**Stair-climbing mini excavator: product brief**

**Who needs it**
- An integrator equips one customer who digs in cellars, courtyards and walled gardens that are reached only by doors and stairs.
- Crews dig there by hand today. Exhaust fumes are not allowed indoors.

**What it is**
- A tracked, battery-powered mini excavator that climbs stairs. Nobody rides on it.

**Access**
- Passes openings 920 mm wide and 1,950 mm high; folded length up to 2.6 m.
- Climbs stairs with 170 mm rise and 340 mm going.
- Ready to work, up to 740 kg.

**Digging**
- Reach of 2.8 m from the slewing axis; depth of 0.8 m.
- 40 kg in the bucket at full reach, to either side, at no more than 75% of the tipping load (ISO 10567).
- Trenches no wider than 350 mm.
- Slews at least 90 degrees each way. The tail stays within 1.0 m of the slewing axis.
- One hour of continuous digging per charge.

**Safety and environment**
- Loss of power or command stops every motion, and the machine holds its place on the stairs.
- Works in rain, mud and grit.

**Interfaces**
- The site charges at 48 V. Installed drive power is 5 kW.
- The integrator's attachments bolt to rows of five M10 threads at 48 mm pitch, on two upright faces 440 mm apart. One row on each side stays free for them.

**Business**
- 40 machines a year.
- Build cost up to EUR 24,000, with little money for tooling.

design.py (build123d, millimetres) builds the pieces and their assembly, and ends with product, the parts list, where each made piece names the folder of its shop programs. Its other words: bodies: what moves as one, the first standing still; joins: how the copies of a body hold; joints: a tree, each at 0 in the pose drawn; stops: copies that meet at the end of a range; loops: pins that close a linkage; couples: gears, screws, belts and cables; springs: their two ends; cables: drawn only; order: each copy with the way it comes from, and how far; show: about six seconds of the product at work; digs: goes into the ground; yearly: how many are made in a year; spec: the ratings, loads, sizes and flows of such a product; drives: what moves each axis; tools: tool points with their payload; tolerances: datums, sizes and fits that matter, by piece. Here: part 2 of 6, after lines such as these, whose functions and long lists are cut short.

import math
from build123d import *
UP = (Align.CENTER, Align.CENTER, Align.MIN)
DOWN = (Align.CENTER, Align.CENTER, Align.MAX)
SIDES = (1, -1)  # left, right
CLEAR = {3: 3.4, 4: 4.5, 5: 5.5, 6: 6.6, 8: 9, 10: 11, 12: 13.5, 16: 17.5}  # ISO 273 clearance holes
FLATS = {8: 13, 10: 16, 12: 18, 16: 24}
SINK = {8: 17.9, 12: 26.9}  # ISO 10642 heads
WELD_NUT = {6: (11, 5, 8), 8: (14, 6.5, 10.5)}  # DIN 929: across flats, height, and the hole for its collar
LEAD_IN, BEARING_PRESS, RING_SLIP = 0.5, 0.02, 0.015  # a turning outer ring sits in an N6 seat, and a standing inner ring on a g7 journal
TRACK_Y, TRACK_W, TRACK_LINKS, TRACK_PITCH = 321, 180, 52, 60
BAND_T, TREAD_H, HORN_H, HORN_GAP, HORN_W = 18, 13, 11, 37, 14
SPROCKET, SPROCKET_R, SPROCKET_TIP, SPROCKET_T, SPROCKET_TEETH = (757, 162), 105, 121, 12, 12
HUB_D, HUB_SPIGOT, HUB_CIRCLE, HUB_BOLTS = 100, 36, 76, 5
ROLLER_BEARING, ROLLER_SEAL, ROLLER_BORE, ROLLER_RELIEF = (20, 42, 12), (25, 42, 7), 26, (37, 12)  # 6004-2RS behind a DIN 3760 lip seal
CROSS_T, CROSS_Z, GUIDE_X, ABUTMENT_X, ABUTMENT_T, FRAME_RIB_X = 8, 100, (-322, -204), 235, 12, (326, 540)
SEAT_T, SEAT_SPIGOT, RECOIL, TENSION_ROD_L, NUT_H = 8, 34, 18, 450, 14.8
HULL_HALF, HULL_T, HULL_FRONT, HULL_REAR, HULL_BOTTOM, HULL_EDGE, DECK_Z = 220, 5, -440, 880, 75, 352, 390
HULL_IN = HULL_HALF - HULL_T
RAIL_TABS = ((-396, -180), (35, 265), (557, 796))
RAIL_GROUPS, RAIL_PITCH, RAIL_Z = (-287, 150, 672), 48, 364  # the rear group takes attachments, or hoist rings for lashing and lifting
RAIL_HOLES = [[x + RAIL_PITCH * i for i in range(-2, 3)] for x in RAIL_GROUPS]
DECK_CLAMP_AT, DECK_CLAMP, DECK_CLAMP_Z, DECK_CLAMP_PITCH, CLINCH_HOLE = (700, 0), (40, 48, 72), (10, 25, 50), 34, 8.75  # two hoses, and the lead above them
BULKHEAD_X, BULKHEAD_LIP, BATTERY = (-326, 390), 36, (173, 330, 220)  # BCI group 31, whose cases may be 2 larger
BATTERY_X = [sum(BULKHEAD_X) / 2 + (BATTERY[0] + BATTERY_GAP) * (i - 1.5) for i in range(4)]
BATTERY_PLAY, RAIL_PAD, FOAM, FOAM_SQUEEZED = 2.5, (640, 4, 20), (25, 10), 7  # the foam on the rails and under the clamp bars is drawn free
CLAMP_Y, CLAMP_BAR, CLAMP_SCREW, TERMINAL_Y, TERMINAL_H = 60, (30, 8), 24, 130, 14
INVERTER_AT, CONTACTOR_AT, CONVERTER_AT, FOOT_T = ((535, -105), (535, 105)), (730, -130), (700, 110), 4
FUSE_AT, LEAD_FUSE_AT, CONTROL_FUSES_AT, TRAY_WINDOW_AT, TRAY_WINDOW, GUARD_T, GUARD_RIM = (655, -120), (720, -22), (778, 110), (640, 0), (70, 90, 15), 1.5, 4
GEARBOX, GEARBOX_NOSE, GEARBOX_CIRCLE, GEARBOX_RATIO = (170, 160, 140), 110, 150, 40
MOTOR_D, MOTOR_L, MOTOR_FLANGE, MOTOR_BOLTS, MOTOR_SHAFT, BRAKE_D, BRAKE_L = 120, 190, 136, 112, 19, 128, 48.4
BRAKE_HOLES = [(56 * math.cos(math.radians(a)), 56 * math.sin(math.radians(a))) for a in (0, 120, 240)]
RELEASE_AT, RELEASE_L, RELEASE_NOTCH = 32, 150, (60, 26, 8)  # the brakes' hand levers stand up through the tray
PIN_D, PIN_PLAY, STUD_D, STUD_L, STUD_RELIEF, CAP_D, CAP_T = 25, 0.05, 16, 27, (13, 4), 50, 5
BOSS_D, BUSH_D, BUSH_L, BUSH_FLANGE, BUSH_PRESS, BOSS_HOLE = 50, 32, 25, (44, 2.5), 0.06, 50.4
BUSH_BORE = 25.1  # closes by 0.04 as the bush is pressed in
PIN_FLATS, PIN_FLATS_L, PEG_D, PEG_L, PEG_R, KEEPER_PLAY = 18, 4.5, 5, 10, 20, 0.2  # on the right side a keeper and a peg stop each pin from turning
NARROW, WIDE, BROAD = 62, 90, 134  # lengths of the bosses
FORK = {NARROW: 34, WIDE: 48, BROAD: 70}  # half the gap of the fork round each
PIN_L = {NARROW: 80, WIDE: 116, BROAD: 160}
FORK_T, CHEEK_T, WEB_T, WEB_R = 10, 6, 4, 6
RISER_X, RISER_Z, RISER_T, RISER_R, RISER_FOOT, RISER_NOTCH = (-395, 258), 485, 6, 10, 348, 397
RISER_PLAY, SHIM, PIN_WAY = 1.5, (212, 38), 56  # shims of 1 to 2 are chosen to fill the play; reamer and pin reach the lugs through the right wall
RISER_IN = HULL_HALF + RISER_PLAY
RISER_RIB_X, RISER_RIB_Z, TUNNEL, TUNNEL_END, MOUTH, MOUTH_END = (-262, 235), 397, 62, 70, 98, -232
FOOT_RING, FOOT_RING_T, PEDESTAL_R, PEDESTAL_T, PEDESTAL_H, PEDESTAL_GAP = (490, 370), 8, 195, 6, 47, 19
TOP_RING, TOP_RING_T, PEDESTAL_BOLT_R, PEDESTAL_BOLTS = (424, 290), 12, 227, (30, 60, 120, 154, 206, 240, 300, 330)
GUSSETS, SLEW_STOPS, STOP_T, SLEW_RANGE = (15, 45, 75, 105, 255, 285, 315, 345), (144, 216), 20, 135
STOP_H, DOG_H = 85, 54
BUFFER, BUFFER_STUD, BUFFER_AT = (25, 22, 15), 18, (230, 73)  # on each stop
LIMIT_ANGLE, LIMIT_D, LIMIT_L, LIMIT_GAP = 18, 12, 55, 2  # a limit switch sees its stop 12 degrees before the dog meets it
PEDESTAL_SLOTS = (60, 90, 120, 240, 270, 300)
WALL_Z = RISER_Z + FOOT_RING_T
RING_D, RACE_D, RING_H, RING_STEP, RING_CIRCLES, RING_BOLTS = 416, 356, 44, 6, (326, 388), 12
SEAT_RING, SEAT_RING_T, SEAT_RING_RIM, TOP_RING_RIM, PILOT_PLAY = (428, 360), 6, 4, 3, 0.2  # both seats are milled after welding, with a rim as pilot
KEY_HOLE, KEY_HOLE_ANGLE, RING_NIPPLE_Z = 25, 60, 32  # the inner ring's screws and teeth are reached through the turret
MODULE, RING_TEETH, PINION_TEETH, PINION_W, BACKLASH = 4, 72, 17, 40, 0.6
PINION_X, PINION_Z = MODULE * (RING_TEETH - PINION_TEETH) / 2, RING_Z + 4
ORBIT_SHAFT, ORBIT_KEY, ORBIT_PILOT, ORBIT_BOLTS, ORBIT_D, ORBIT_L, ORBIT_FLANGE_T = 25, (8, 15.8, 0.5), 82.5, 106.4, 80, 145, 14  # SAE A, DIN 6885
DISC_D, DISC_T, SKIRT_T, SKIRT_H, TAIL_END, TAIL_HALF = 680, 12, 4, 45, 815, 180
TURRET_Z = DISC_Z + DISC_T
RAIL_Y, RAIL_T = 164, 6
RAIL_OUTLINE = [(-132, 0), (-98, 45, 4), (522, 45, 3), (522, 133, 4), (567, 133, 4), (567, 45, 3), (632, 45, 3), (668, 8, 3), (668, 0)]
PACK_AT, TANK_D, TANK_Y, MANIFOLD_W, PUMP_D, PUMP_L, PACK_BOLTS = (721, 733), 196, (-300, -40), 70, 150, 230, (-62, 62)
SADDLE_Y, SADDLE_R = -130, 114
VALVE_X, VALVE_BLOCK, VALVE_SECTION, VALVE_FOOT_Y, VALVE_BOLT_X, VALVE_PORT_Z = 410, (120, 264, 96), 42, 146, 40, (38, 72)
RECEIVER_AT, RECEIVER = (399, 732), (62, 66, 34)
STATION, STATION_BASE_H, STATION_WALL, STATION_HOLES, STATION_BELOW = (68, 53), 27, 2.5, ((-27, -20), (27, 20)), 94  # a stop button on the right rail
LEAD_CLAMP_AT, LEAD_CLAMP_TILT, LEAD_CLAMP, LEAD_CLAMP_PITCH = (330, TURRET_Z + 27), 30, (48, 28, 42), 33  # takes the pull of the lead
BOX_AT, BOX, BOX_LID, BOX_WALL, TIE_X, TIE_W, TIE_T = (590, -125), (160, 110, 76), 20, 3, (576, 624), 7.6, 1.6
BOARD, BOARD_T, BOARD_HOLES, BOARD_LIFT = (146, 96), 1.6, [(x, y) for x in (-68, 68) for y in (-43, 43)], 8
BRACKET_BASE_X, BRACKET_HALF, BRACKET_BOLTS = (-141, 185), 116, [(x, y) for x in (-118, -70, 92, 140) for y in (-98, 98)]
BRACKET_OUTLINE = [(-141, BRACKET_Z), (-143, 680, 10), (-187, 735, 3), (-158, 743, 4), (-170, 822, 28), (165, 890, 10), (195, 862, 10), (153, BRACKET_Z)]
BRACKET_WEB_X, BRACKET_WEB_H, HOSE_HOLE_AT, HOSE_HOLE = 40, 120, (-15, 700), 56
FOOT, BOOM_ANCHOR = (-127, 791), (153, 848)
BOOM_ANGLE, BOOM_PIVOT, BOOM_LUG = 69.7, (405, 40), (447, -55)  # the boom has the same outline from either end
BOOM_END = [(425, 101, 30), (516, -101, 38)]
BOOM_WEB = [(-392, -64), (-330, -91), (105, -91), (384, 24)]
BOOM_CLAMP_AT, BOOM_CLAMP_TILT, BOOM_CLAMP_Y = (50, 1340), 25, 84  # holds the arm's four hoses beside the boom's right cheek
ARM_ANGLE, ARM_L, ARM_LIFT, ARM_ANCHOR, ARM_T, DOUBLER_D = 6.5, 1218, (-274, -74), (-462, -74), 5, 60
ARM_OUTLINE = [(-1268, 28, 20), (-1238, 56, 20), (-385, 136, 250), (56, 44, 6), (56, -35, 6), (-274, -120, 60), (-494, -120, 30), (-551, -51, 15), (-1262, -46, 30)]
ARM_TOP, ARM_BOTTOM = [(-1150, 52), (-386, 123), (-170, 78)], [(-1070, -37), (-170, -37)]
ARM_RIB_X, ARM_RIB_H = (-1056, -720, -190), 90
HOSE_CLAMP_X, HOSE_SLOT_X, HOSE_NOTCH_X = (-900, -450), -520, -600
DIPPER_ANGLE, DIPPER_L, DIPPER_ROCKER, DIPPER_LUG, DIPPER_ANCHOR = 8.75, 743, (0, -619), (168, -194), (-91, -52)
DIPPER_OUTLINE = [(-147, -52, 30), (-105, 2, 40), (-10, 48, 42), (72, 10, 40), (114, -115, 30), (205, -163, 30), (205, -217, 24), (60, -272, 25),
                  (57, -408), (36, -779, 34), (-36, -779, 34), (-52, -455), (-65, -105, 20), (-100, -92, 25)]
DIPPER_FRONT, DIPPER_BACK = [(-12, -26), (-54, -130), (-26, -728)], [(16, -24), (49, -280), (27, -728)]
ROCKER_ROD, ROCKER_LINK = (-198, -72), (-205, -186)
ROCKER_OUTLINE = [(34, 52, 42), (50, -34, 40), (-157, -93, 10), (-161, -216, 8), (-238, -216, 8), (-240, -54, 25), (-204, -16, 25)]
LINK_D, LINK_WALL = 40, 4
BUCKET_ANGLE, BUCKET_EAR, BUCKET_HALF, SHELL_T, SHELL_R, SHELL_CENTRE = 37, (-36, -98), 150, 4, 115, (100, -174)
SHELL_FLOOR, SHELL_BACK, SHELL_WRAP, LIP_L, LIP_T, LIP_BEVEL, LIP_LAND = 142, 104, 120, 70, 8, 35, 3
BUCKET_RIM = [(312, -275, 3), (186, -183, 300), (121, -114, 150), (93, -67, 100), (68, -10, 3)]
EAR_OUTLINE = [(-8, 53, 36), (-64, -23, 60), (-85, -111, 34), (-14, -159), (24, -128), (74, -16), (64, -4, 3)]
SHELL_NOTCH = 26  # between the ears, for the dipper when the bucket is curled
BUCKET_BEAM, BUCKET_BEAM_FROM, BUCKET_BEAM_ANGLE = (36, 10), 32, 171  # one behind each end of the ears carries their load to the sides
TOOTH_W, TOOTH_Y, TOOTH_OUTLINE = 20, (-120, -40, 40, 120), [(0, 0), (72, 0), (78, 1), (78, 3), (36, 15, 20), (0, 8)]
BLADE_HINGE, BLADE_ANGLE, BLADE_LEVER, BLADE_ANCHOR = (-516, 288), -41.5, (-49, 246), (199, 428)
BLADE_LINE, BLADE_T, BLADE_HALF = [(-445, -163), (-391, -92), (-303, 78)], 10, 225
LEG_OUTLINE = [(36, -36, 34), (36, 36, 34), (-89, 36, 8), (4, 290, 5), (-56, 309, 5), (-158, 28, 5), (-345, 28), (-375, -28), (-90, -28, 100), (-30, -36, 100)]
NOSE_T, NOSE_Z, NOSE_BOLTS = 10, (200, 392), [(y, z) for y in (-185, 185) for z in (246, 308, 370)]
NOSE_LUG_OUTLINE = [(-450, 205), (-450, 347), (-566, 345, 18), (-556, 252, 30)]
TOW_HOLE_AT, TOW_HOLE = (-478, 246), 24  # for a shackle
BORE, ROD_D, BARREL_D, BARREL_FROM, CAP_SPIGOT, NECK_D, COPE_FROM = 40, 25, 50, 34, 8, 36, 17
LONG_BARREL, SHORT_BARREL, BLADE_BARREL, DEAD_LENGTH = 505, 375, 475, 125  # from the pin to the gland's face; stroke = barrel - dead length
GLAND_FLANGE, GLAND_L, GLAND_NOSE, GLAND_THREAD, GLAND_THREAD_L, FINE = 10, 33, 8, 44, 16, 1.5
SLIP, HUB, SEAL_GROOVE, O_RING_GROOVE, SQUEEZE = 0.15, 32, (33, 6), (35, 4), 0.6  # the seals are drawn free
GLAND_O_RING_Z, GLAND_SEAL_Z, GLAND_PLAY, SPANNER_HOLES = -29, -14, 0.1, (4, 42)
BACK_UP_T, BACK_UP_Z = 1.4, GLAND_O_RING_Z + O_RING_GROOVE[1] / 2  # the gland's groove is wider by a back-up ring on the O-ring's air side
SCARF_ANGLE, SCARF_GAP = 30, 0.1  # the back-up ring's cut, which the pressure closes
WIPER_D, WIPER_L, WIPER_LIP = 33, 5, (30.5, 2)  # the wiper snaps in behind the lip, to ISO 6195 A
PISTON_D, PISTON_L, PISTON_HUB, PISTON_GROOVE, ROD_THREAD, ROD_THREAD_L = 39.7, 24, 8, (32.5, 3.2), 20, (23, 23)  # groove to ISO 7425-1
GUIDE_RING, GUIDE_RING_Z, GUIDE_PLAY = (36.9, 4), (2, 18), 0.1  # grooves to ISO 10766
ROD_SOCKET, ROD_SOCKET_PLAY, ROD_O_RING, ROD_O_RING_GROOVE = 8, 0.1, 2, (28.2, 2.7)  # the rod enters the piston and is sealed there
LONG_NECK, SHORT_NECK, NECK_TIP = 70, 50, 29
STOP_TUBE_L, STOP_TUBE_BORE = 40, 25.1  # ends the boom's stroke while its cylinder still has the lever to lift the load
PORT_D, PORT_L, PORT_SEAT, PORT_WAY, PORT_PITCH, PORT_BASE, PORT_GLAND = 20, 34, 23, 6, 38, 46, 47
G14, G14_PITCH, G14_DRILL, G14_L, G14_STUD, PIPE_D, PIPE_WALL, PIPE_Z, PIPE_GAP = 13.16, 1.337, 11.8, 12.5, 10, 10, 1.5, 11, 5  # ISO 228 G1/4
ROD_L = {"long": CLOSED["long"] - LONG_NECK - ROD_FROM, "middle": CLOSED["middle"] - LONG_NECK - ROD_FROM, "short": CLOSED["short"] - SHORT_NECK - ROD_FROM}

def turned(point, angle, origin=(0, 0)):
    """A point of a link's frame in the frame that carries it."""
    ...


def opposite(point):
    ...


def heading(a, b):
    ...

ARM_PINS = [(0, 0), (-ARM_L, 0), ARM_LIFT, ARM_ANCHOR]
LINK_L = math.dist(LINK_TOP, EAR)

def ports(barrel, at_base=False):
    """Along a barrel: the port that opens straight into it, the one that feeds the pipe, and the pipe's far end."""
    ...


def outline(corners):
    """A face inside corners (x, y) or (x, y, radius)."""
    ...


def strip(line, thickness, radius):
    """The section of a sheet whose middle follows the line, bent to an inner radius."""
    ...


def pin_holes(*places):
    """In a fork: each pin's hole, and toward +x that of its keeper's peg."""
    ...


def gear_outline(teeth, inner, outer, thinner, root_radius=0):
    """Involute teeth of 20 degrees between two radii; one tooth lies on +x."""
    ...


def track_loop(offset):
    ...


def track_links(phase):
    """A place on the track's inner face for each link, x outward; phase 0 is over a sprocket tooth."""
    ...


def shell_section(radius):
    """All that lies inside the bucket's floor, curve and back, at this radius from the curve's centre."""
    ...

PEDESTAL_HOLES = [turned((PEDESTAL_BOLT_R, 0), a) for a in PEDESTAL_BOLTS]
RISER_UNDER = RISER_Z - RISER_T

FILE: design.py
def make_riser():
    side, top = RISER_IN + RISER_T / 2, RISER_Z - RISER_T / 2
    with BuildPart() as riser:
        with BuildSketch(Plane.YZ.offset(RISER_X[0])):
            add(strip([(-side, RISER_FOOT), (-side, top), (side, top), (side, RISER_FOOT)], RISER_T, RISER_R))
        extrude(amount=RISER_X[1] - RISER_X[0])
        with BuildSketch(Plane.XZ):
            start, end = RAIL_TABS[0][1], RAIL_TABS[1][0]
            add(outline([(start, RISER_FOOT), (end, RISER_FOOT), (end, RISER_NOTCH, 8), (start, RISER_NOTCH, 8)]))
            with Locations(*[(x, RAIL_Z) for group in RAIL_HOLES[:2] for x in group]):
                Circle(CLEAR[10] / 2)
        extrude(amount=2 * side, both=True, mode=Mode.SUBTRACT)
        with BuildSketch(Plane.XZ):
            with Locations(BLADE_ANCHOR):
                Circle(PIN_WAY / 2)
        extrude(amount=-2 * side, mode=Mode.SUBTRACT)
        with BuildSketch(Plane.XY.offset(RISER_UNDER)):  # the blade's lever and cylinder swing in this slot
            edge = [(RISER_X[0], MOUTH), (MOUTH_END, MOUTH, 15), (MOUTH_END, TUNNEL, 10), (TUNNEL_END, TUNNEL, 30)]
            add(outline(edge + [(x, -y, *r) for x, y, *r in edge[::-1]]))
            with Locations(*PEDESTAL_HOLES):
                Circle(CLEAR[12] / 2)
        extrude(amount=RISER_T, mode=Mode.SUBTRACT)
    return riser.part


def make_riser_shim():
    with BuildPart() as shim:
        with BuildSketch():
            with Locations((0, RISER_FOOT - RAIL_Z)):
                RectangleRounded(*SHIM, 3, align=(Align.CENTER, Align.MIN))
            with GridLocations(RAIL_PITCH, 0, 5, 1):
                Circle(CLEAR[10] / 2 + 0.5, mode=Mode.SUBTRACT)
        extrude(amount=RISER_PLAY)
    return shim.part


def make_riser_front_rib():
    with BuildPart() as rib:
        with BuildSketch():
            add(outline([(MOUTH + 4, RISER_UNDER), (MOUTH + 4, RISER_UNDER - 30, 5), (160, RISER_RIB_Z, 10), (RISER_IN, RISER_RIB_Z),
                         (RISER_IN, RISER_UNDER - 12), (RISER_IN - 12, RISER_UNDER)]))
        extrude(amount=CROSS_T)
    return rib.part


def make_riser_rear_rib():
    edge = [(RISER_IN, RISER_RIB_Z), (RISER_IN, RISER_UNDER - 12), (RISER_IN - 12, RISER_UNDER)]
    with BuildPart() as rib:
        with BuildSketch():
            add(outline(edge + [(-y, z) for y, z in edge[::-1]]))
            with Locations(*[(s * 110, 434) for s in SIDES]):  # the blade's hoses
                SlotOverall(70, 52, mode=Mode.SUBTRACT)
            with Locations((0, BLADE_ANCHOR[1])):  # reaches the grease nipple of the blade's cylinder
                Circle(13, mode=Mode.SUBTRACT)
        extrude(amount=CROSS_T)
    return rib.part


def make_riser_lug():
    x, rear = BLADE_ANCHOR[0], RISER_RIB_X[1]
    with BuildPart() as lug:
        with BuildSketch():
            add(outline([(rear, RISER_RIB_Z), (rear, RISER_UNDER), (x - 70, RISER_UNDER), (x - 30, 452, 15), (x - 30, RISER_RIB_Z, 20)]))
            add(pin_holes(BLADE_ANCHOR), mode=Mode.SUBTRACT)
        extrude(amount=CHEEK_T)
    return lug.part


def make_pedestal_foot():
    with BuildPart() as ring:
        with BuildSketch():
            Circle(FOOT_RING[0] / 2)
            Rectangle(FOOT_RING[0] + 10, 2 * (HULL_HALF + RISER_T), mode=Mode.INTERSECT)
            Circle(FOOT_RING[1] / 2, mode=Mode.SUBTRACT)
            Rectangle(FOOT_RING[0], 2 * TUNNEL, align=(Align.MAX, Align.CENTER), mode=Mode.SUBTRACT)
            with Locations(*PEDESTAL_HOLES):
                Circle(CLEAR[12] / 2, mode=Mode.SUBTRACT)
        extrude(amount=FOOT_RING_T)
    return ring.part


PEDESTAL_SLOT, PEDESTAL_SLOT_Z = (14, 10), 14  # degrees long, and high


def make_pedestal_wall():
    with BuildPart() as wall:
        with BuildSketch(Plane.XZ.rotated((0, 0, 180 + PEDESTAL_GAP))):
            with Locations((PEDESTAL_R, 0)):
                Rectangle(PEDESTAL_T, PEDESTAL_H, align=Align.MIN)
        revolve(axis=Axis.Z, revolution_arc=360 - 2 * PEDESTAL_GAP)
        for angle in PEDESTAL_SLOTS:  # rain runs out here
            with BuildSketch(Plane.XZ.rotated((0, 0, angle - PEDESTAL_SLOT[0] / 2))):
                with Locations((PEDESTAL_R - 1, PEDESTAL_SLOT_Z)):
                    Rectangle(PEDESTAL_T + 2, PEDESTAL_SLOT[1], align=Align.MIN)
            revolve(axis=Axis.Z, revolution_arc=PEDESTAL_SLOT[0], mode=Mode.SUBTRACT)
    return wall.part


def ring_seat(size, thickness, rim, pilot, bolt_circle, hole):
    """Carries one ring of the slew bearing on its upper face, inside a rim."""
    with BuildPart() as ring:
        with BuildSketch():
            Circle(size[0] / 2)
            Circle(size[1] / 2, mode=Mode.SUBTRACT)
            with PolarLocations(bolt_circle / 2, RING_BOLTS, 15):
                Circle(hole / 2, mode=Mode.SUBTRACT)
        extrude(amount=thickness + rim)
        with Locations((0, 0, thickness)):
            Cylinder(pilot / 2, rim, align=UP, mode=Mode.SUBTRACT)
    return ring.part


def make_pedestal_top():
    return ring_seat(TOP_RING, TOP_RING_T, TOP_RING_RIM, RACE_D, RING_CIRCLES[0], 12)


def make_turret_seat():
    return ring_seat(SEAT_RING, SEAT_RING_T, SEAT_RING_RIM, RING_D + PILOT_PLAY, RING_CIRCLES[1], CLEAR[12])


def make_gusset():
    wall = PEDESTAL_R + PEDESTAL_T
    with BuildPart() as gusset:
        with BuildSketch():
            add(outline([(wall, 0), (231, 0), (231, 6), (TOP_RING[0] / 2, PEDESTAL_H), (wall, PEDESTAL_H)]))
        extrude(amount=CROSS_T)
    return gusset.part


def make_slew_stop():
    wall, ring = PEDESTAL_R + PEDESTAL_T, TOP_RING[0] / 2
    with BuildPart() as stop:
        with BuildSketch():
            add(outline([(wall, 0), (243, 0), (243, STOP_H, 4), (ring, STOP_H, 4), (ring, PEDESTAL_H), (wall, PEDESTAL_H)]))
            with Locations(BUFFER_AT):
                Circle(6 / 2, mode=Mode.SUBTRACT)
        extrude(amount=STOP_T)
    return stop.part


def make_slew_dog():
    with BuildPart() as dog:
        with BuildSketch():
            add(outline([(216, 0), (216, -DOG_H, 4), (246, -DOG_H, 4), (286, 0)]))
        extrude(amount=STOP_T)
    return dog.part


def make_slew_pinion():
    pitch = MODULE * PINION_TEETH / 2
    with BuildPart() as pinion:
        with BuildSketch():
            add(gear_outline(PINION_TEETH, pitch - 1.25 * MODULE, pitch + MODULE, BACKLASH / 2, 0.45 * MODULE))
            Circle(ORBIT_SHAFT / 2, mode=Mode.SUBTRACT)
            RectangleRounded(ORBIT_KEY[1], ORBIT_KEY[0], ORBIT_KEY[2], align=(Align.MIN, Align.CENTER), mode=Mode.SUBTRACT)
        extrude(amount=PINION_W)
    return pinion.part


ORBIT_HOLES = [(PINION_X, s * ORBIT_BOLTS / 2) for s in SIDES]
VALVE_BOLTS = [(VALVE_X + dx * VALVE_BOLT_X, s * VALVE_FOOT_Y) for dx in SIDES for s in SIDES]
PACK_Y = TANK_Y[1] + MANIFOLD_W / 2
PACK_HOLES = [(PACK_AT[0] + dx, PACK_Y) for dx in PACK_BOLTS]
TIE_Y = BOX_AT[1] + BOX[1] / 2
LIMITS = [turned((BUFFER_AT[0], 0), s * LIMIT_ANGLE) for s in SIDES]
LIMIT_Z = WALL_Z + STOP_H + LIMIT_GAP
KEY_HOLES = [turned((RING_CIRCLES[0] / 2, 0), s * KEY_HOLE_ANGLE) for s in SIDES]


def make_turret_plate():
    with BuildPart() as plate:
        with BuildSketch() as face:
            Circle(DISC_D / 2)
            add(outline([(0, -TAIL_HALF), (TAIL_END, -TAIL_HALF, 25), (TAIL_END, TAIL_HALF, 25), (0, TAIL_HALF)]))
            fillet([v for v in face.vertices() if abs(abs(v.Y) - TAIL_HALF) < 0.01 and v.X < DISC_D / 2], 30)
            with Locations((PINION_X, 0)):
                Circle(ORBIT_PILOT / 2 + 0.15, mode=Mode.SUBTRACT)
            with Locations(*ORBIT_HOLES, *BRACKET_BOLTS):
                Circle(12 / 2, mode=Mode.SUBTRACT)
            with Locations(*VALVE_BOLTS):
                Circle(8 / 2, mode=Mode.SUBTRACT)
            with Locations(*PACK_HOLES):
                Circle(CLEAR[12] / 2, mode=Mode.SUBTRACT)
            with Locations(*LIMITS):
                Circle(LIMIT_D / 2 + 0.25, mode=Mode.SUBTRACT)
            with Locations(*KEY_HOLES):
                Circle(KEY_HOLE / 2, mode=Mode.SUBTRACT)
            with Locations(*[(x, TIE_Y + 6) for x in TIE_X]):
                Rectangle(14, 12, mode=Mode.SUBTRACT)
            with Locations((590, 50)):  # lets rain and dirt out
                RectangleRounded(110, 150, 25, mode=Mode.SUBTRACT)
        extrude(amount=DISC_T)
        with Locations((0, 0, DISC_T)):
            with PolarLocations(RING_CIRCLES[1] / 2, RING_BOLTS, 15):
                CounterSinkHole(CLEAR[12] / 2, SINK[12] / 2, counter_sink_angle=90)
    return plate.part


SKIRT_SEAM = 0.2  # degrees


def make_turret_skirt():
    with BuildPart() as skirt:
        with BuildSketch(Plane.XZ.rotated((0, 0, SKIRT_SEAM / 2))):
            with Locations((DISC_D / 2 - SKIRT_T, 0)):
                Rectangle(SKIRT_T, SKIRT_H, align=Align.MIN)
        revolve(axis=Axis.Z, revolution_arc=360 - SKIRT_SEAM)
    return skirt.part


RECEIVER_SCREWS = [(RECEIVER_AT[0] + dx, TURRET_Z + 30) for dx in (-18, 18)]
LEAD_CLAMP_SCREWS = [turned((s * LEAD_CLAMP_PITCH / 2, 0), LEAD_CLAMP_TILT, LEAD_CLAMP_AT) for s in SIDES]


def make_tail_rail():
    with BuildPart() as rail:
        with BuildSketch():
            add(outline(RAIL_OUTLINE))
            with Locations((552, 110)):
                Circle(4.5, mode=Mode.SUBTRACT)
            with Locations(*[(x, z - TURRET_Z) for x, z in RECEIVER_SCREWS + LEAD_CLAMP_SCREWS]):
                Circle(6 / 2, mode=Mode.SUBTRACT)
        extrude(amount=RAIL_T)
    return rail.part


def make_stop_bracket():
    half = STATION[0] / 2
    with BuildPart() as plate:
        with BuildSketch():
            add(outline([(-half, -STATION_BELOW, 4), (half, -STATION_BELOW, 4), (half, half, 4), (-half, half, 4)]))
            with Locations(*[(x - RECEIVER_AT[0], z - RECEIVER_AT[1]) for x, z in RECEIVER_SCREWS]):
                Circle(CLEAR[6] / 2, mode=Mode.SUBTRACT)
            with Locations(*STATION_HOLES):
                Circle(4 / 2, mode=Mode.SUBTRACT)
        extrude(amount=FOOT_T)
    return plate.part


def make_tank_saddle():
    drop = PACK_AT[1] - TURRET_Z
    with BuildPart() as saddle:
        with BuildSketch():
            add(outline([(-SADDLE_R, 0, 3), (-SADDLE_R, -45, 80), (-60, -drop), (60, -drop), (SADDLE_R, -45, 80), (SADDLE_R, 0, 3)]))
            Circle(TANK_D / 2 + 0.5, mode=Mode.SUBTRACT)
        extrude(amount=CROSS_T)
    return saddle.part


def make_bracket_base():
    with BuildPart() as base:
        with BuildSketch():
            with Locations((sum(BRACKET_BASE_X) / 2, 0)):
                RectangleRounded(BRACKET_BASE_X[1] - BRACKET_BASE_X[0], 2 * BRACKET_HALF, 10)
            with Locations((PINION_X, 0)):  # the slew motor stands in this window
                RectangleRounded(104, 2 * FORK[BROAD] - 4, 12, mode=Mode.SUBTRACT)
            with Locations(*BRACKET_BOLTS):
                Circle(CLEAR[12] / 2, mode=Mode.SUBTRACT)
        extrude(amount=FORK_T)
    return base.part


def make_bracket_cheek():
    with BuildPart() as cheek:
        with BuildSketch():
            add(outline(BRACKET_OUTLINE))
            add(pin_holes(FOOT, BOOM_ANCHOR), mode=Mode.SUBTRACT)
            with Locations(HOSE_HOLE_AT):
                Circle(HOSE_HOLE / 2, mode=Mode.SUBTRACT)
        extrude(amount=FORK_T)
    return cheek.part


def make_bracket_web():
    with BuildPart() as web:
        with BuildSketch():
            Rectangle(2 * FORK[BROAD], BRACKET_WEB_H, align=(Align.CENTER, Align.MIN))
        extrude(amount=CROSS_T)
    return web.part


def make_valve_driver_board():
    with BuildPart() as board:
        with BuildSketch():
            Rectangle(*BOARD)
            with Locations(*BOARD_HOLES):
                Circle(3.2 / 2, mode=Mode.SUBTRACT)
        extrude(amount=BOARD_T)
    return board.part


# Arm


def make_boom_cheek():
    with BuildPart() as cheek:
        with BuildSketch():
            add(outline(BOOM_END + [opposite(p) for p in BOOM_END]))
            with Locations(BOOM_PIVOT, opposite(BOOM_PIVOT)):
                Circle(BOSS_HOLE / 2, mode=Mode.SUBTRACT)
            add(pin_holes(BOOM_LUG, opposite(BOOM_LUG)), mode=Mode.SUBTRACT)
        extrude(amount=CHEEK_T)
    return cheek.part


def make_boom_web():  # two of them close the box between the bosses
    with BuildPart() as web:
        extrude(strip(BOOM_WEB, WEB_T, WEB_R), amount=FORK[NARROW], both=True)
    return web.part


def make_arm_cheek():
    with BuildPart() as cheek:
        with BuildSketch():
            add(outline(ARM_OUTLINE))
            with Locations(*ARM_PINS):
                Circle(PIN_D / 2, mode=Mode.SUBTRACT)
        extrude(amount=ARM_T)
    return cheek.part


def make_pin_doubler():
    with BuildPart() as ring:
        with BuildSketch():
            Circle(DOUBLER_D / 2)
            add(pin_holes((0, 0)), mode=Mode.SUBTRACT)
        extrude(amount=FORK_T - ARM_T)
    return ring.part


def level(line, x):
    """The height of a line's first run at x."""
    (x0, y0), (x1, y1) = line[:2]
    return y0 + (y1 - y0) * (x - x0) / (x1 - x0)


HOSE_CLAMP, HOSE_D, HOSE_Y = (24, 76, 16), 12, (-28, -15, 15, 28)


def on_arm_top(x):
    return Location((x, level(ARM_TOP, x), 0), (0, 0, heading(*ARM_TOP[:2]))) * Pos(0, WEB_T / 2) * Rot(-90, 0, 0)


CLAMP_PLACES = [on_arm_top(x) for x in HOSE_CLAMP_X]


def make_hose_lug():
    half, end, reach = HOSE_CLAMP[0] / 2, HOSE_CLAMP[1] / 2 + 3, BOOM_CLAMP_Y - FORK[NARROW] - CHEEK_T
    with BuildPart() as lug:
        with BuildSketch():
            add(outline([(-half, -reach), (half, -reach), (half, end, 3), (-half, end, 3)]))
            Circle(6 / 2, mode=Mode.SUBTRACT)
        extrude(amount=CROSS_T)
    return lug.part


def make_arm_top():
    with BuildPart() as web:
        extrude(strip(ARM_TOP, WEB_T, WEB_R), amount=FORK[WIDE], both=True)
        with Locations(*CLAMP_PLACES):
            Hole(WELD_NUT[6][2] / 2, WEB_T)
        with BuildSketch(Plane(on_arm_top(HOSE_SLOT_X))):  # the dipper's hoses go down through the arm
            with GridLocations(0, 2 * HOSE_Y[-1], 1, 2):
                SlotOverall(80, 20)
        extrude(amount=-WEB_T, mode=Mode.SUBTRACT)
    return web.part


def make_arm_bottom():
    with BuildPart() as web:
        with BuildSketch():
            Rectangle(math.dist(*ARM_BOTTOM), 2 * FORK[WIDE], align=(Align.MIN, Align.CENTER))
            with Locations(*[(HOSE_NOTCH_X - ARM_BOTTOM[0][0], s * FORK[WIDE]) for s in SIDES]):
                RectangleRounded(44, 44, 8, mode=Mode.SUBTRACT)
        extrude(amount=WEB_T)
    return web.part


def make_arm_rib():
    with BuildPart() as rib:
        with BuildSketch():
            Rectangle(2 * FORK[WIDE], ARM_RIB_H, align=(Align.CENTER, Align.MIN))
            with Locations((0, ARM_RIB_H / 2)):
                Circle(8, mode=Mode.SUBTRACT)  # vent
        extrude(amount=WEB_T)
    return rib.part


def make_dipper_cheek():
    with BuildPart() as cheek:
        with BuildSketch():
            add(outline(DIPPER_OUTLINE))
            with Locations((0, 0), DIPPER_ROCKER, (0, -DIPPER_L)):
                Circle(BOSS_HOLE / 2, mode=Mode.SUBTRACT)
            add(pin_holes(DIPPER_LUG, DIPPER_ANCHOR), mode=Mode.SUBTRACT)
        extrude(amount=CHEEK_T)
    return cheek.part


def make_dipper_front():
    with BuildPart() as web:
        extrude(strip(DIPPER_FRONT, WEB_T, WEB_R), amount=FORK[NARROW], both=True)
        with Locations(Pos(*DIPPER_ROCKER) * Rot(0, 0, heading(*DIPPER_FRONT[1:]) + 90) * Rot(0, -90, 0)):  # reaches the rocker's grease nipple
            Cylinder(14, 60, align=UP, mode=Mode.SUBTRACT)
    return web.part


def make_dipper_back():
    with BuildPart() as web:
        extrude(strip(DIPPER_BACK, WEB_T, WEB_R), amount=FORK[NARROW], both=True)
    return web.part


def make_rocker_plate():
    with BuildPart() as plate:
        with BuildSketch():
            add(outline(ROCKER_OUTLINE))
            add(pin_holes((0, 0), ROCKER_ROD, ROCKER_LINK), mode=Mode.SUBTRACT)
        extrude(amount=FORK_T)
    return plate.part


LINK_FROM = 14


def make_link_tube():
    with BuildPart() as tube:
        with BuildSketch(Plane.YZ.offset(LINK_FROM)):
            Circle(LINK_D / 2)
            Circle(LINK_D / 2 - LINK_WALL, mode=Mode.SUBTRACT)
        extrude(amount=LINK_L - 2 * LINK_FROM)
        with Locations((0, 0), (LINK_L, 0)):
            Cylinder(BOSS_D / 2, BOSS_D, mode=Mode.SUBTRACT)
    return tube.part


def make_bucket_shell():
    back = -90 - SHELL_WRAP
    with BuildPart() as shell:
        with BuildSketch():
            with BuildLine():
                for radius in (SHELL_R, SHELL_R - SHELL_T):
                    CenterArc(SHELL_CENTRE, radius, -90, -SHELL_WRAP)
                Polyline(*[turned(p, back, SHELL_CENTRE) for p in ((SHELL_R, 0), (SHELL_R, -SHELL_BACK), (SHELL_R - SHELL_T, -SHELL_BACK), (SHELL_R - SHELL_T, 0))])
                Polyline(*[turned(p, -90, SHELL_CENTRE) for p in ((SHELL_R, 0), (SHELL_R, SHELL_FLOOR), (SHELL_R - SHELL_T, SHELL_FLOOR), (SHELL_R - SHELL_T, 0))])
            make_face()
        extrude(amount=BUCKET_HALF - CHEEK_T, both=True)
        with BuildSketch(Plane(Location(SHELL_CENTRE, back) * Pos(SHELL_R, -SHELL_BACK) * Rot(0, 90, 0))):
            RectangleRounded(2 * FORK[WIDE], 2 * SHELL_NOTCH, 6)
        extrude(amount=-SHELL_T, mode=Mode.SUBTRACT)
    return shell.part


def make_bucket_side():
    with BuildPart() as side:
        with BuildSketch():
            add(outline([*BUCKET_RIM, (-80, 0), (-80, -320), (BUCKET_RIM[0][0], -320)]))
            add(shell_section(SHELL_R), mode=Mode.INTERSECT)
        extrude(amount=CHEEK_T)
    return side.part


def make_bucket_beam():
    with BuildPart() as beam:
        with BuildSketch():
            Rectangle(BUCKET_BEAM[0], 2 * (BUCKET_HALF - CHEEK_T), align=(Align.MAX, Align.CENTER))
        extrude(amount=BUCKET_BEAM[1])
    return beam.part


def make_bucket_lip():
    with BuildPart() as lip:
        with BuildSketch(Plane.XZ):
            Polygon((0, 0), (LIP_L - (LIP_T - LIP_LAND) / math.tan(math.radians(LIP_BEVEL)), 0), (LIP_L, LIP_T - LIP_LAND), (LIP_L, LIP_T), (0, LIP_T), align=None)
        extrude(amount=BUCKET_HALF - CHEEK_T, both=True)
    return lip.part


def make_bucket_tooth():
    with BuildPart() as tooth:
        extrude(outline(TOOTH_OUTLINE), amount=TOOTH_W)
    return tooth.part


def make_bucket_ear():
    with BuildPart() as ear:
        with BuildSketch():
            add(outline(EAR_OUTLINE))
            add(shell_section(SHELL_R), mode=Mode.SUBTRACT)
            add(pin_holes((0, 0), BUCKET_EAR), mode=Mode.SUBTRACT)
        extrude(amount=FORK_T)
    return ear.part


# Stabilizer


def make_nose_plate():
    with BuildPart() as plate:
        with BuildSketch():
            with Locations((0, sum(NOSE_Z) / 2)):
                RectangleRounded(2 * HULL_HALF, NOSE_Z[1] - NOSE_Z[0], 6)
            with Locations(*NOSE_BOLTS):
                Circle(CLEAR[12] / 2, mode=Mode.SUBTRACT)
        extrude(amount=NOSE_T)
    return plate.part


def make_nose_lug():
    with BuildPart() as lug:
        with BuildSketch():
            add(outline(NOSE_LUG_OUTLINE))
            add(pin_holes(BLADE_HINGE), mode=Mode.SUBTRACT)
            with Locations(TOW_HOLE_AT):
                Circle(TOW_HOLE / 2, mode=Mode.SUBTRACT)
        extrude(amount=FORK_T)
    return lug.part


def make_blade_leg():
    with BuildPart() as leg:
        with BuildSketch():
            add(outline(LEG_OUTLINE))
            with Locations(Location(BLADE_LINE[1], heading(*BLADE_LINE[1:])) * Pos(0, -BLADE_T / 2)):  # the blade's back
                Rectangle(400, 60, align=(Align.CENTER, Align.MIN), mode=Mode.SUBTRACT)
            Circle(BOSS_HOLE / 2, mode=Mode.SUBTRACT)
            add(pin_holes(BLADE_LEVER), mode=Mode.SUBTRACT)
        extrude(amount=FORK_T)
    return leg.part


LEG_WEB = (-330, -45)


def make_leg_web():
    with BuildPart() as web:
        with BuildSketch():
            Rectangle(LEG_WEB[1] - LEG_WEB[0], 2 * FORK[WIDE], align=(Align.MIN, Align.CENTER))
        extrude(amount=CHEEK_T)
    return web.part


def make_blade():
    with BuildPart() as blade:
        extrude(strip(BLADE_LINE, BLADE_T, 20), amount=BLADE_HALF, both=True)
    return blade.part


# Pivots


def boss(length):
    """A welded eye or pivot boss for two bushes, with a hole for a grease nipple toward +x."""
    with BuildPart() as tube:
        Cylinder(BOSS_D / 2, length)
        Hole(BUSH_D / 2)
        chamfer(tube.edges().filter_by(GeomType.CIRCLE), 1)
        with Locations(Rot(0, 90, 0)):
            Cylinder(6 / 2, BOSS_D, align=UP, mode=Mode.SUBTRACT)
    return tube.part


def make_narrow_boss():
    return boss(NARROW)


def make_wide_boss():
    return boss(WIDE)


def make_broad_boss():
    return boss(BROAD)


def make_bush():
    with BuildPart() as bush:
        Cylinder((BUSH_D + BUSH_PRESS) / 2, BUSH_L, align=DOWN)
        Cylinder(BUSH_FLANGE[0] / 2, BUSH_FLANGE[1], align=UP)
        chamfer(bush.edges().group_by(Axis.Z)[0], LEAD_IN)
        Hole(BUSH_BORE / 2)
        chamfer(bush.edges().group_by(Axis.Z)[-1].sort_by(SortBy.RADIUS)[0], LEAD_IN)
    return bush.part

def pin(length):
    """A ground pin whose shoulders lie flush with its fork, with a stud at each end; toward -z it goes on with two flats for its keeper."""
    half, journal, neck = length / 2, (PIN_D - PIN_PLAY) / 2, STUD_RELIEF[0] / 2

    def end(face):
        return [(journal, face - 1), (journal - 1, face), (neck, face, 1), (neck, face + STUD_RELIEF[1], 1), (STUD_D / 2, face + STUD_RELIEF[1]),
                (STUD_D / 2, half + STUD_L - 1.5), (STUD_D / 2 - 1.5, half + STUD_L), (0, half + STUD_L)]

    with BuildPart() as shaft:
        with BuildSketch(Plane.XZ):
            add(outline([(r, -z, *radius) for r, z, *radius in end(half + PIN_FLATS_L)[::-1]] + end(half)))
        revolve(axis=Axis.Z)
        with Locations(*[(s * (PIN_FLATS + PIN_D) / 2, 0, -half) for s in SIDES]):
            Box(PIN_D, PIN_D, PIN_FLATS_L, align=DOWN, mode=Mode.SUBTRACT)
    return shaft.part


def make_narrow_pin():
    return pin(PIN_L[NARROW])


def make_wide_pin():
    return pin(PIN_L[WIDE])


def make_broad_pin():
    return pin(PIN_L[BROAD])


def make_pin_cap():
    with BuildPart() as cap:
        Cylinder(CAP_D / 2, CAP_T, align=UP)
        chamfer(cap.edges().group_by(Axis.Z)[-1], 1.5)
        Hole(16.5 / 2)
    return cap.part


def make_pin_keeper():
    with BuildPart() as keeper:
        with BuildSketch(mode=Mode.PRIVATE) as flats:
            Circle(PIN_D / 2 + KEEPER_PLAY)
            Rectangle(PIN_FLATS + KEEPER_PLAY, CAP_D, mode=Mode.INTERSECT)
        with BuildSketch():
            Circle(CAP_D / 2)
            add(flats.sketch, mode=Mode.SUBTRACT)
            with Locations((CAP_D / 2, 0)):
                SlotCenterToCenter(CAP_D - 2 * PEG_R + 1, PEG_D + KEEPER_PLAY, mode=Mode.SUBTRACT)
        extrude(amount=CAP_T)
    return keeper.part


# Cylinders: z runs from the base pin along the rod, x along the pins, and the ports face +y

THREAD_CORE = GLAND_THREAD - FINE - 0.1
WIPER_Z, ROD_O_RING_Z = GLAND_FLANGE - WIPER_LIP[1] - WIPER_L, PISTON_L - ROD_SOCKET / 2 + 0.5
SET_SCREW = Pos(HUB / 2, 0, -PISTON_HUB / 2) * Rot(0, 90, 0)  # locks the piston on its rod


def barrel(length, at_base=False):
    mouth = length - GLAND_FLANGE
    direct, feed, far = ports(length, at_base)
    with BuildPart() as tube:
        with BuildSketch(Plane.XZ):
            Polygon((BORE / 2, BARREL_FROM), (BARREL_D / 2, BARREL_FROM), (BARREL_D / 2, mouth), (GLAND_THREAD / 2, mouth), (GLAND_THREAD / 2, mouth - GLAND_THREAD_L),
                    (THREAD_CORE / 2, mouth - GLAND_THREAD_L), (THREAD_CORE / 2, mouth - GLAND_THREAD_L - 4), (BORE / 2, mouth - GLAND_THREAD_L - 7), align=None)
        revolve(axis=Axis.Z)
        for z in (direct, feed, far):
            with Locations(Pos(0, PORT_SEAT, z) * Rot(-90, 0, 0)):
                Cylinder(PORT_D / 2, 5, align=UP, mode=Mode.SUBTRACT)
                if z != feed:
                    Cylinder(PORT_WAY / 2, 8, align=DOWN, mode=Mode.SUBTRACT)
    return tube.part


def make_long_barrel():
    return barrel(LONG_BARREL)


def make_short_barrel():
    return barrel(SHORT_BARREL)


def make_blade_barrel():
    return barrel(BLADE_BARREL, at_base=True)


def make_base_cap():
    spigot, top = (BORE - SLIP) / 2, BARREL_FROM + CAP_SPIGOT
    with BuildPart() as cap:
        with BuildSketch(Plane.XZ):
            Polygon((0, COPE_FROM), (NECK_D / 2, COPE_FROM), (BARREL_D / 2, BARREL_FROM - 5), (BARREL_D / 2, BARREL_FROM), (spigot, BARREL_FROM),
                    (spigot, top - 1), (spigot - 1, top), (0, top), align=None)
        revolve(axis=Axis.Z)
        Cylinder(BOSS_D / 2, 2 * BOSS_D, rotation=(0, 90, 0), mode=Mode.SUBTRACT)
    return cap.part


def make_gland():
    spigot, thread, bore, seal = (BORE - GLAND_PLAY) / 2, GLAND_THREAD / 2, (ROD_D + SLIP) / 2, SEAL_GROOVE[0] / 2
    with BuildPart() as gland:
        with BuildSketch(Plane.XZ):
            Polygon((bore, -GLAND_L - GLAND_NOSE), (HUB / 2, -GLAND_L - GLAND_NOSE), (HUB / 2, -GLAND_L), (spigot - LEAD_IN, -GLAND_L), (spigot, LEAD_IN - GLAND_L),
                    (spigot, 1 - GLAND_THREAD_L), (thread - 1, 1 - GLAND_THREAD_L), (thread, 2 - GLAND_THREAD_L), (thread, -3), (thread - 1.2, -3), (thread - 1.2, 0),
                    (BARREL_D / 2, 0), (BARREL_D / 2, GLAND_FLANGE - 1), (BARREL_D / 2 - 1, GLAND_FLANGE), (WIPER_LIP[0] / 2, GLAND_FLANGE),
                    (WIPER_LIP[0] / 2, WIPER_Z), (bore, WIPER_Z), align=None)
            with Locations((0, WIPER_Z)):
                Rectangle(WIPER_D / 2, WIPER_L, align=Align.MIN, mode=Mode.SUBTRACT)
            with Locations((O_RING_GROOVE[0] / 2, GLAND_O_RING_Z + BACK_UP_T / 2)):
                Rectangle(5, O_RING_GROOVE[1] + BACK_UP_T, align=(Align.MIN, Align.CENTER), mode=Mode.SUBTRACT)
            with Locations((0, GLAND_SEAL_Z)):
                Rectangle(seal, SEAL_GROOVE[1], align=Align.MIN, mode=Mode.SUBTRACT)
        revolve(axis=Axis.Z)
        with Locations((0, 0, GLAND_FLANGE)):
            with PolarLocations(SPANNER_HOLES[1] / 2, 2):
                Hole(SPANNER_HOLES[0] / 2, 5)
    return gland.part


def make_piston():
    with BuildPart() as piston:
        Cylinder(PISTON_D / 2, PISTON_L, align=UP)
        chamfer(piston.edges().filter_by(GeomType.CIRCLE), LEAD_IN)
        Cylinder(HUB / 2, PISTON_HUB, align=DOWN)
        with BuildSketch(Plane.XZ):
            with Locations((PISTON_GROOVE[0] / 2, PISTON_L / 2)):
                Rectangle(6, PISTON_GROOVE[1], align=(Align.MIN, Align.CENTER))
            with Locations(*[(GUIDE_RING[0] / 2, z) for z in GUIDE_RING_Z]):
                Rectangle(6, GUIDE_RING[1], align=Align.MIN)
        revolve(axis=Axis.Z, mode=Mode.SUBTRACT)
        with Locations((0, 0, PISTON_L)):
            CounterBoreHole(ROD_THREAD / 2, (ROD_D + ROD_SOCKET_PLAY) / 2, ROD_SOCKET)
        with Locations((0, 0, ROD_O_RING_Z)):
            Cylinder(ROD_O_RING_GROOVE[0] / 2, ROD_O_RING_GROOVE[1], mode=Mode.SUBTRACT)
        with Locations(SET_SCREW):
            Hole(4 / 2, HUB / 2)
    return piston.part


def make_stop_tube():
    with BuildPart() as tube:
        Cylinder(HUB / 2, STOP_TUBE_L, align=UP)
        Hole(STOP_TUBE_BORE / 2)
    return tube.part


def rod(length):
    thread, relief = ROD_THREAD / 2, ROD_THREAD / 2 - 1.2

    def end(long):
        return [(ROD_D / 2, -2), (ROD_D / 2 - 0.7, 0), (relief, 0), (relief, 3), (thread, 3), (thread, long - 1), (thread - 1, long), (0, long)]

    with BuildPart() as shaft:
        with BuildSketch(Plane.XZ):
            Polygon(*[(r, -z) for r, z in end(ROD_THREAD_L[0])[::-1]], *[(r, length + z) for r, z in end(ROD_THREAD_L[1])], align=None)
        revolve(axis=Axis.Z)
    return shaft.part


def make_long_rod():
    return rod(ROD_L["long"])


def make_middle_rod():
    return rod(ROD_L["middle"])


def make_short_rod():
    return rod(ROD_L["short"])


def neck(length):
    """Joins the rod to its eye: z runs from the eye's centre toward the rod."""
    with BuildPart() as cone:
        with BuildSketch(Plane.XZ):
            Polygon((ROD_THREAD / 2, COPE_FROM), (NECK_D / 2, COPE_FROM), (NECK_D / 2, 32), (NECK_TIP / 2, length), (ROD_THREAD / 2, length), align=None)
        revolve(axis=Axis.Z)
        Cylinder(BOSS_D / 2, 2 * BOSS_D, rotation=(0, 90, 0), mode=Mode.SUBTRACT)
    return cone.part


def make_long_neck():
    return neck(LONG_NECK)


def make_short_neck():
    return neck(SHORT_NECK)


def make_port_boss():
    with BuildPart() as port:
        Cylinder(PORT_D / 2, PORT_L, align=UP)
        with Locations((0, 0, PORT_L)):
            CounterBoreHole(G14_DRILL / 2, G14 / 2, G14_L, G14_L + 3)
        Hole(PORT_WAY / 2)
    return port.part


def make_pipe_boss():
    plain = make_port_boss()
    with BuildPart() as port:
        add(plain)
        with Locations(Pos(1, 0, PIPE_Z) * Rot(0, 90, 0)):
            Cylinder((PIPE_D + 0.1) / 2, PORT_D, align=UP, mode=Mode.SUBTRACT)
            Cone(0, (PIPE_D + 0.1) / 2, 3, align=DOWN, mode=Mode.SUBTRACT)
    return port.part


def pipe_length(length):
    _, feed, far = ports(length)
    return feed - far - 2 * PIPE_GAP


def pipe(length):
    with BuildPart() as tube:
        Cylinder(PIPE_D / 2, pipe_length(length))
        Hole(PIPE_D / 2 - PIPE_WALL)
    return tube.part


def make_long_pipe():
    return pipe(LONG_BARREL)


def make_short_pipe():
    return pipe(SHORT_BARREL)


def make_blade_pipe():
    return pipe(BLADE_BARREL)


# Bought parts


def make_hex_bolt(d, length):
    with BuildPart() as bolt:
        with BuildSketch():
            RegularPolygon(FLATS[d] / 2, 6, major_radius=False)
        extrude(amount={8: 5.3, 10: 6.4, 12: 7.5}[d])
        Cylinder(d / 2, length, align=DOWN)
    return bolt.part


def make_socket_screw(d, length, head):
    """A cap, button, pan or countersunk screw."""
    wide, high = {"cap": (1.5 * d + (d < 12), d), "button": (1.75 * d, 0.55 * d), "pan": (2 * d - 0.4 * (d < 4), 0.78 * d), "sunk": (SINK.get(d), 0)}[head]
    with BuildPart() as screw:
        Cylinder(d / 2, length, align=DOWN)
        if head == "sunk":
            Cone(d / 2, wide / 2, (wide - d) / 2, align=DOWN)
        elif head == "cap":
            Cylinder(wide / 2, high, align=UP)
        else:
            Cone(wide / 2, 0.3 * wide, high, align=UP)
        with BuildSketch(Plane.XY.offset(high)):
            RegularPolygon((0.41 if head == "cap" else 0.32) * d, 6, major_radius=False)
        extrude(amount=-0.35 * d, mode=Mode.SUBTRACT)
    return screw.part


def make_set_screw(d, length):
    with BuildPart() as screw:
        Cylinder(d / 2, length, align=DOWN)
        chamfer(screw.edges().group_by(Axis.Z)[0], 0.12 * d)
        with BuildSketch():
            RegularPolygon(d / 4, 6, major_radius=False)
        extrude(amount=-d / 2, mode=Mode.SUBTRACT)
    return screw.part


def make_spring_pin():
    with BuildPart() as peg:
        with BuildSketch():
            Circle(PEG_D / 2)
            Circle(PEG_D / 2 - 1, mode=Mode.SUBTRACT)
            Rectangle(0.6, PEG_D, align=(Align.CENTER, Align.MAX), mode=Mode.SUBTRACT)
        extrude(amount=PEG_L / 2, both=True)
    return peg.part


def make_clinch_nut():
    with BuildPart() as nut:
        Cylinder(11 / 2, 4, align=UP)
        Cylinder(CLINCH_HOLE / 2, 0.9, align=DOWN)
        Hole(6 / 2)
    return nut.part


def make_nut(d, locking=False):
    high = {12: 10.8, 16: NUT_H}[d]
    with BuildPart() as nut:
        with BuildSketch():
            RegularPolygon(FLATS[d] / 2, 6, major_radius=False)
        extrude(amount=high)
        if locking:
            with Locations((0, 0, high)):
                Cone(0.47 * FLATS[d], 0.4 * FLATS[d], 0.3 * d, align=UP)
        Hole(d / 2)
    return nut.part


def make_weld_nut(d):
    flats, high, hole = WELD_NUT[d]
    with BuildPart() as nut:
        with BuildSketch():
            RegularPolygon(flats / 2, 6, major_radius=False)
        extrude(amount=high)
        Cylinder(hole / 2 - 0.1, 0.11 * d, align=DOWN)
        Hole(d / 2)
    return nut.part


def make_panel_nut(d, flats, high):
    with BuildPart() as nut:
        with BuildSketch():
            RegularPolygon(flats / 2, 6, major_radius=False)
            Circle(d / 2, mode=Mode.SUBTRACT)
        extrude(amount=high)
    return nut.part


def make_edge_guard(hole, deep):
    """A rubber lining for a hole (length, width, corner radius), with a rim that lies on z = 0."""
    def shape(grow):
        long, wide, corner = hole
        return Circle(corner + grow) if long == wide == 2 * corner else RectangleRounded(long + 2 * grow, wide + 2 * grow, corner + grow)

    rim, sleeve, way = (shape(grow) for grow in (GUARD_RIM, 0, -GUARD_T))
    with BuildPart() as guard:
        extrude(rim - way, amount=GUARD_T)
        extrude(sleeve - way, amount=-deep)
    return guard.part


def make_foam_strip():
    with BuildPart() as foam:
        Box(BATTERY_X[-1] - BATTERY_X[0] + BATTERY[0] - 20, *FOAM, align=DOWN)
    return foam.part


def make_foam_pad(size):
    with BuildPart() as foam:
        Box(*size)
    return foam.part


def make_ring(inner, outer, high):
    """A bearing's ring, or a seal or wiper of plain section."""
    with BuildPart() as ring:
        Cylinder(outer / 2, high, align=UP)
        Hole(inner / 2)
    return ring.part


def make_o_ring(bore, cord):
    with BuildPart() as ring:
        Torus((bore + cord) / 2, cord / 2)
    return ring.part


def make_back_up_ring():
    with BuildPart() as ring:
        add(make_ring(O_RING_GROOVE[0], BORE, BACK_UP_T))
        with Locations(Pos(BORE / 2, 0, BACK_UP_T / 2) * Rot(SCARF_ANGLE, 0, 0)):
            Box(BORE, BORE, SCARF_GAP, mode=Mode.SUBTRACT)
    return ring.part


def make_guide_ring():
    with BuildPart() as ring:
        add(make_ring(GUIDE_RING[0], BORE - GUIDE_PLAY, GUIDE_RING[1]))
        Box(BORE, 2, 2 * GUIDE_RING[1], align=(Align.MIN, Align.CENTER, Align.MIN), mode=Mode.SUBTRACT)
    return ring.part


def make_lip_seal():
    """Its open side is z = 0, and the dust lip lies toward +z."""
    shaft, case, wide = ROLLER_SEAL[0] / 2, ROLLER_SEAL[1] / 2, ROLLER_SEAL[2]
    with BuildPart() as seal:
        with BuildSketch(Plane.XZ):
            Polygon((case - 2, 0), (case, 0), (case, wide), (shaft, wide), (shaft, wide - 0.5), (shaft + 1.5, wide - 2), (shaft, 2), (shaft + 1.6, 0.5),
                    (shaft + 2.5, 0.5), (shaft + 2.5, wide - 2), (case - 2, wide - 2), align=None)
        revolve(axis=Axis.Z)
    return seal.part


def make_wiper():
    rod, edge = (ROD_D - SQUEEZE) / 2, WIPER_L + WIPER_LIP[1]
    with BuildPart() as wiper:
        with BuildSketch(Plane.XZ):
            Polygon((rod + 0.8, 0), (WIPER_D / 2, 0), (WIPER_D / 2, WIPER_L), (WIPER_LIP[0] / 2 - 0.5, WIPER_L), (rod + 1, edge), (rod, edge),
                    (rod + 0.8, WIPER_L / 2), align=None)
        revolve(axis=Axis.Z)
    return wiper.part


def make_rod_seal():
    r, w, high = ROD_D / 2, (SEAL_GROOVE[0] - ROD_D) / 2, SEAL_GROOVE[1] - 1
    with BuildPart() as seal:
        with BuildSketch(Plane.XZ):
            Polygon((r, 0), (r + w, 0), (r + w, high), (r + 0.85 * w, high), (r + w / 2, 0.55 * high), (r + 0.1 * w, high), (r - 0.5, high), align=None)
        revolve(axis=Axis.Z)
    return seal.part


def make_piston_seal():
    root, crest, half = PISTON_GROOVE[0] / 2, BORE / 2 + SQUEEZE, PISTON_GROOVE[1] / 2 - 0.2
    flank = [(root, 0.6), (root + 1.3, half), (crest - 1.4, half), (crest, 0.6)]
    with BuildPart() as seal:
        with BuildSketch(Plane.XZ):
            add(outline(flank + [(r, -z) for r, z in flank[::-1]]))
        revolve(axis=Axis.Z)
    return seal.part


def make_grease_nipple():
    with BuildPart() as nipple:
        Cylinder(6 / 2, 5.5, align=DOWN)
        with BuildSketch():
            RegularPolygon(7 / 2, 6, major_radius=False)
        extrude(amount=3)
        with BuildSketch(Plane.XZ):
            Polygon((0, 3), (2.45, 3), (2.45, 5.8), (3.25, 7.3), (1.6, 10.5), (0, 10.5), align=None)
        revolve(axis=Axis.Z)
    return nipple.part


def make_tension_rod():
    with BuildPart() as stud:
        Cylinder(16 / 2, TENSION_ROD_L, align=DOWN)
    return stud.part


def make_track():
    """An endless rubber track: the sprocket's teeth enter windows between the core bars, which carry the tread bars and two rows of guide horns."""
    bars, windows = track_links(0.5), track_links(0)
    with BuildPart() as track:
        with BuildSketch():
            with Locations(*bars):
                add(outline([(BAND_T - 8, -24), (BAND_T + TREAD_H + 2, -11), (BAND_T + TREAD_H + 2, 11), (BAND_T - 8, 24)]))
            add(track_loop(BAND_T + TREAD_H), mode=Mode.INTERSECT)
            add(track_loop(BAND_T))
            add(track_loop(0), mode=Mode.SUBTRACT)
        extrude(amount=TRACK_W / 2, both=True)
        with BuildSketch(Plane.XY.offset(HORN_GAP / 2), Plane.XY.offset(-HORN_GAP / 2 - HORN_W)):
            with Locations(*bars):
                add(outline([(-HORN_H, -9), (2, -15), (2, 15), (-HORN_H, 9)]))
        extrude(amount=HORN_W)
        with BuildSketch():
            with Locations(*[place * Pos(BAND_T / 2, 0) for place in windows]):
                Rectangle(BAND_T + 14, 34)
        extrude(amount=SPROCKET_T / 2 + 2, both=True, mode=Mode.SUBTRACT)
    return track.part


# The gearbox stands on the inside of the hull's wall, z outward
GEAR_Z, GEAR_R, OUTPUT_D, INPUT_D = -GEARBOX[2] / 2, 40, 45, 40
HUB_FACE = TRACK_Y - SPROCKET_T / 2 - HULL_IN
MOTOR_HOLES = [(a * MOTOR_BOLTS / 2, b * MOTOR_BOLTS / 2) for a in SIDES for b in SIDES]
INPUT = Pos(-GEARBOX[0] / 2, 0, GEAR_Z) * Rot(0, -90, 0)  # z along the motor


def make_gearbox_case():
    with BuildPart() as case:
        Box(*GEARBOX, align=DOWN)
        fillet(case.edges().filter_by(Axis.Z).group_by(Axis.X)[-1], 30)
        Cylinder(GEARBOX_NOSE / 2, HUB_FACE - 20, align=UP)
        with Locations((0, 0, 15 - GEARBOX[2])):
            Cylinder(OUTPUT_D / 2 + 0.05, GEARBOX[2] + HUB_FACE, align=UP, mode=Mode.SUBTRACT)
        with Locations((0, 0, GEAR_Z)):
            Cylinder(GEAR_R + 4, 50.2, mode=Mode.SUBTRACT)
        with Locations(INPUT):
            Cylinder(INPUT_D / 2 + 0.05, GEARBOX[0] / 2 - GEAR_R + 4, align=DOWN, mode=Mode.SUBTRACT)
            with Locations(*MOTOR_HOLES):
                Hole(8 / 2, 16)
        with PolarLocations(GEARBOX_CIRCLE / 2, 4, 45):
            Hole(12 / 2, 22)
    return case.part


def make_gearbox_output():
    with BuildPart() as shaft:
        with Locations((0, 0, HUB_FACE)):
            Cylinder(OUTPUT_D / 2, HUB_FACE + GEARBOX[2] - 16, align=DOWN)
            Cylinder(HUB_D / 2, 16, align=DOWN)
            Cylinder(HUB_SPIGOT / 2, SPROCKET_T - 1, align=UP)
            Cylinder(HUB_SPIGOT / 2 - 3, SPROCKET_T, align=UP, mode=Mode.SUBTRACT)
            with PolarLocations(HUB_CIRCLE / 2, HUB_BOLTS, 90):
                Hole(12 / 2, 16)
        with Locations((0, 0, GEAR_Z)):
            Cylinder(GEAR_R, 50)
    return shaft.part


def keyed_end(long):
    """The motor's shaft end with its key, toward -z."""
    with BuildPart() as end:
        Cylinder(MOTOR_SHAFT / 2, long, align=DOWN)
        Box(MOTOR_SHAFT / 2 + 2.5, 6, long, align=(Align.MIN, Align.CENTER, Align.MAX))
    return end.part


def make_gearbox_input():
    with BuildPart() as pinion:
        Cylinder(INPUT_D / 2, GEARBOX[0] / 2 - GEAR_R - 0.5, align=DOWN)
        add(keyed_end(31), mode=Mode.SUBTRACT)
    return pinion.part


def make_motor_stator():
    with BuildPart() as stator:
        with BuildSketch():
            RectangleRounded(MOTOR_FLANGE, MOTOR_FLANGE, 12)
            with Locations(*MOTOR_HOLES):
                Circle(CLEAR[8] / 2, mode=Mode.SUBTRACT)
        extrude(amount=12)
        Cylinder(MOTOR_D / 2, MOTOR_L, align=UP)
        with Locations((0, 0, MOTOR_L)):  # the steel shield that the brake rubs on
            Cylinder(BRAKE_D / 2 + 1, 18, align=DOWN)
        with Locations((MOTOR_D / 2, 0, 60)):  # terminal box
            Box(44, 60, 70)
        with Locations((0, 0, MOTOR_L / 2)):
            Cylinder(81 / 2, MOTOR_L - 39.8, mode=Mode.SUBTRACT)
        Hole(25.1 / 2)
        with Locations(*[(x, y, MOTOR_L) for x, y in BRAKE_HOLES]):
            Hole(6 / 2, 15)
    return stator.part


def make_motor_rotor():
    with BuildPart() as rotor:
        Cylinder(25 / 2, MOTOR_L, align=UP)
        with Locations((0, 0, MOTOR_L / 2)):
            Cylinder(80 / 2, MOTOR_L - 40)
        add(keyed_end(30))
        with Locations((0, 0, MOTOR_L + 22)):
            add(keyed_end(22))
    return rotor.part


def make_brake_body():
    with BuildPart() as brake:
        Cylinder(BRAKE_D / 2, BRAKE_L, align=UP)
        chamfer(brake.edges().group_by(Axis.Z)[-1], 1.5)
        with Locations((0, 0, 10)):
            Cylinder(97 / 2, 8.2, mode=Mode.SUBTRACT)
        with Locations(Pos(BRAKE_D / 2 - 2, 0, RELEASE_AT) * Rot(0, 90, 0)):  # its hand lever is drawn as one with it
            Cylinder(5, RELEASE_L - BRAKE_D / 2, align=UP)
        with Locations((RELEASE_L, 0, RELEASE_AT)):
            Sphere(10)
        Hole(30 / 2, 26)
        with Locations(*BRAKE_HOLES):
            Hole(6.4 / 2)
    return brake.part


def make_brake_disc():
    with BuildPart() as disc:
        Cylinder(95 / 2, 8, align=DOWN)
        add(keyed_end(8), mode=Mode.SUBTRACT)
    return disc.part


def make_battery():
    with BuildPart() as battery:
        Box(*BATTERY, align=UP)
        fillet(battery.edges().filter_by(Axis.Z), 6)
        with Locations(*[(0, s * TERMINAL_Y, BATTERY[2]) for s in SIDES]):
            Cylinder(10, TERMINAL_H, align=UP)
    return battery.part


def make_tray_unit(size, half, studs=0):
    """An electrical unit on a foot with two screw holes; its terminal studs, or a closed terminal strip, stand in a row along y."""
    with BuildPart() as unit:
        Box(*size, align=UP)
        chamfer(unit.edges().group_by(Axis.Z)[-1], 3)
        with BuildSketch():
            RectangleRounded(min(size[0], 40), 2 * half + 16, 4)
            with GridLocations(0, 2 * half, 1, 2):
                Circle(CLEAR[6] / 2, mode=Mode.SUBTRACT)
        extrude(amount=FOOT_T)
        with Locations((0, 0, size[2])):
            if studs:
                with GridLocations(0, size[1] / studs, 1, studs):
                    Cylinder(5, 8, align=UP)
            else:
                Box(12, size[1] - 8, 8, align=UP)
    return unit.part


def make_panel_device(head, high, deep, thread=22):
    """A switch, meter or socket for one panel hole, whose face is z = 0; contact blocks and knobs are one with the body"""
    with BuildPart() as device:
        Cylinder(head / 2, high, align=UP)
        chamfer(device.edges().group_by(Axis.Z)[-1], 1.5)
        Cylinder(thread / 2, deep, align=DOWN)
    return device.part


def make_stop_head():
    with BuildPart() as head:
        Cylinder(9, 9, align=UP)
        with Locations((0, 0, 9)):
            Cylinder(20, 19, align=UP)
        fillet(head.edges().group_by(Axis.Z)[-1], 9)
    return head.part
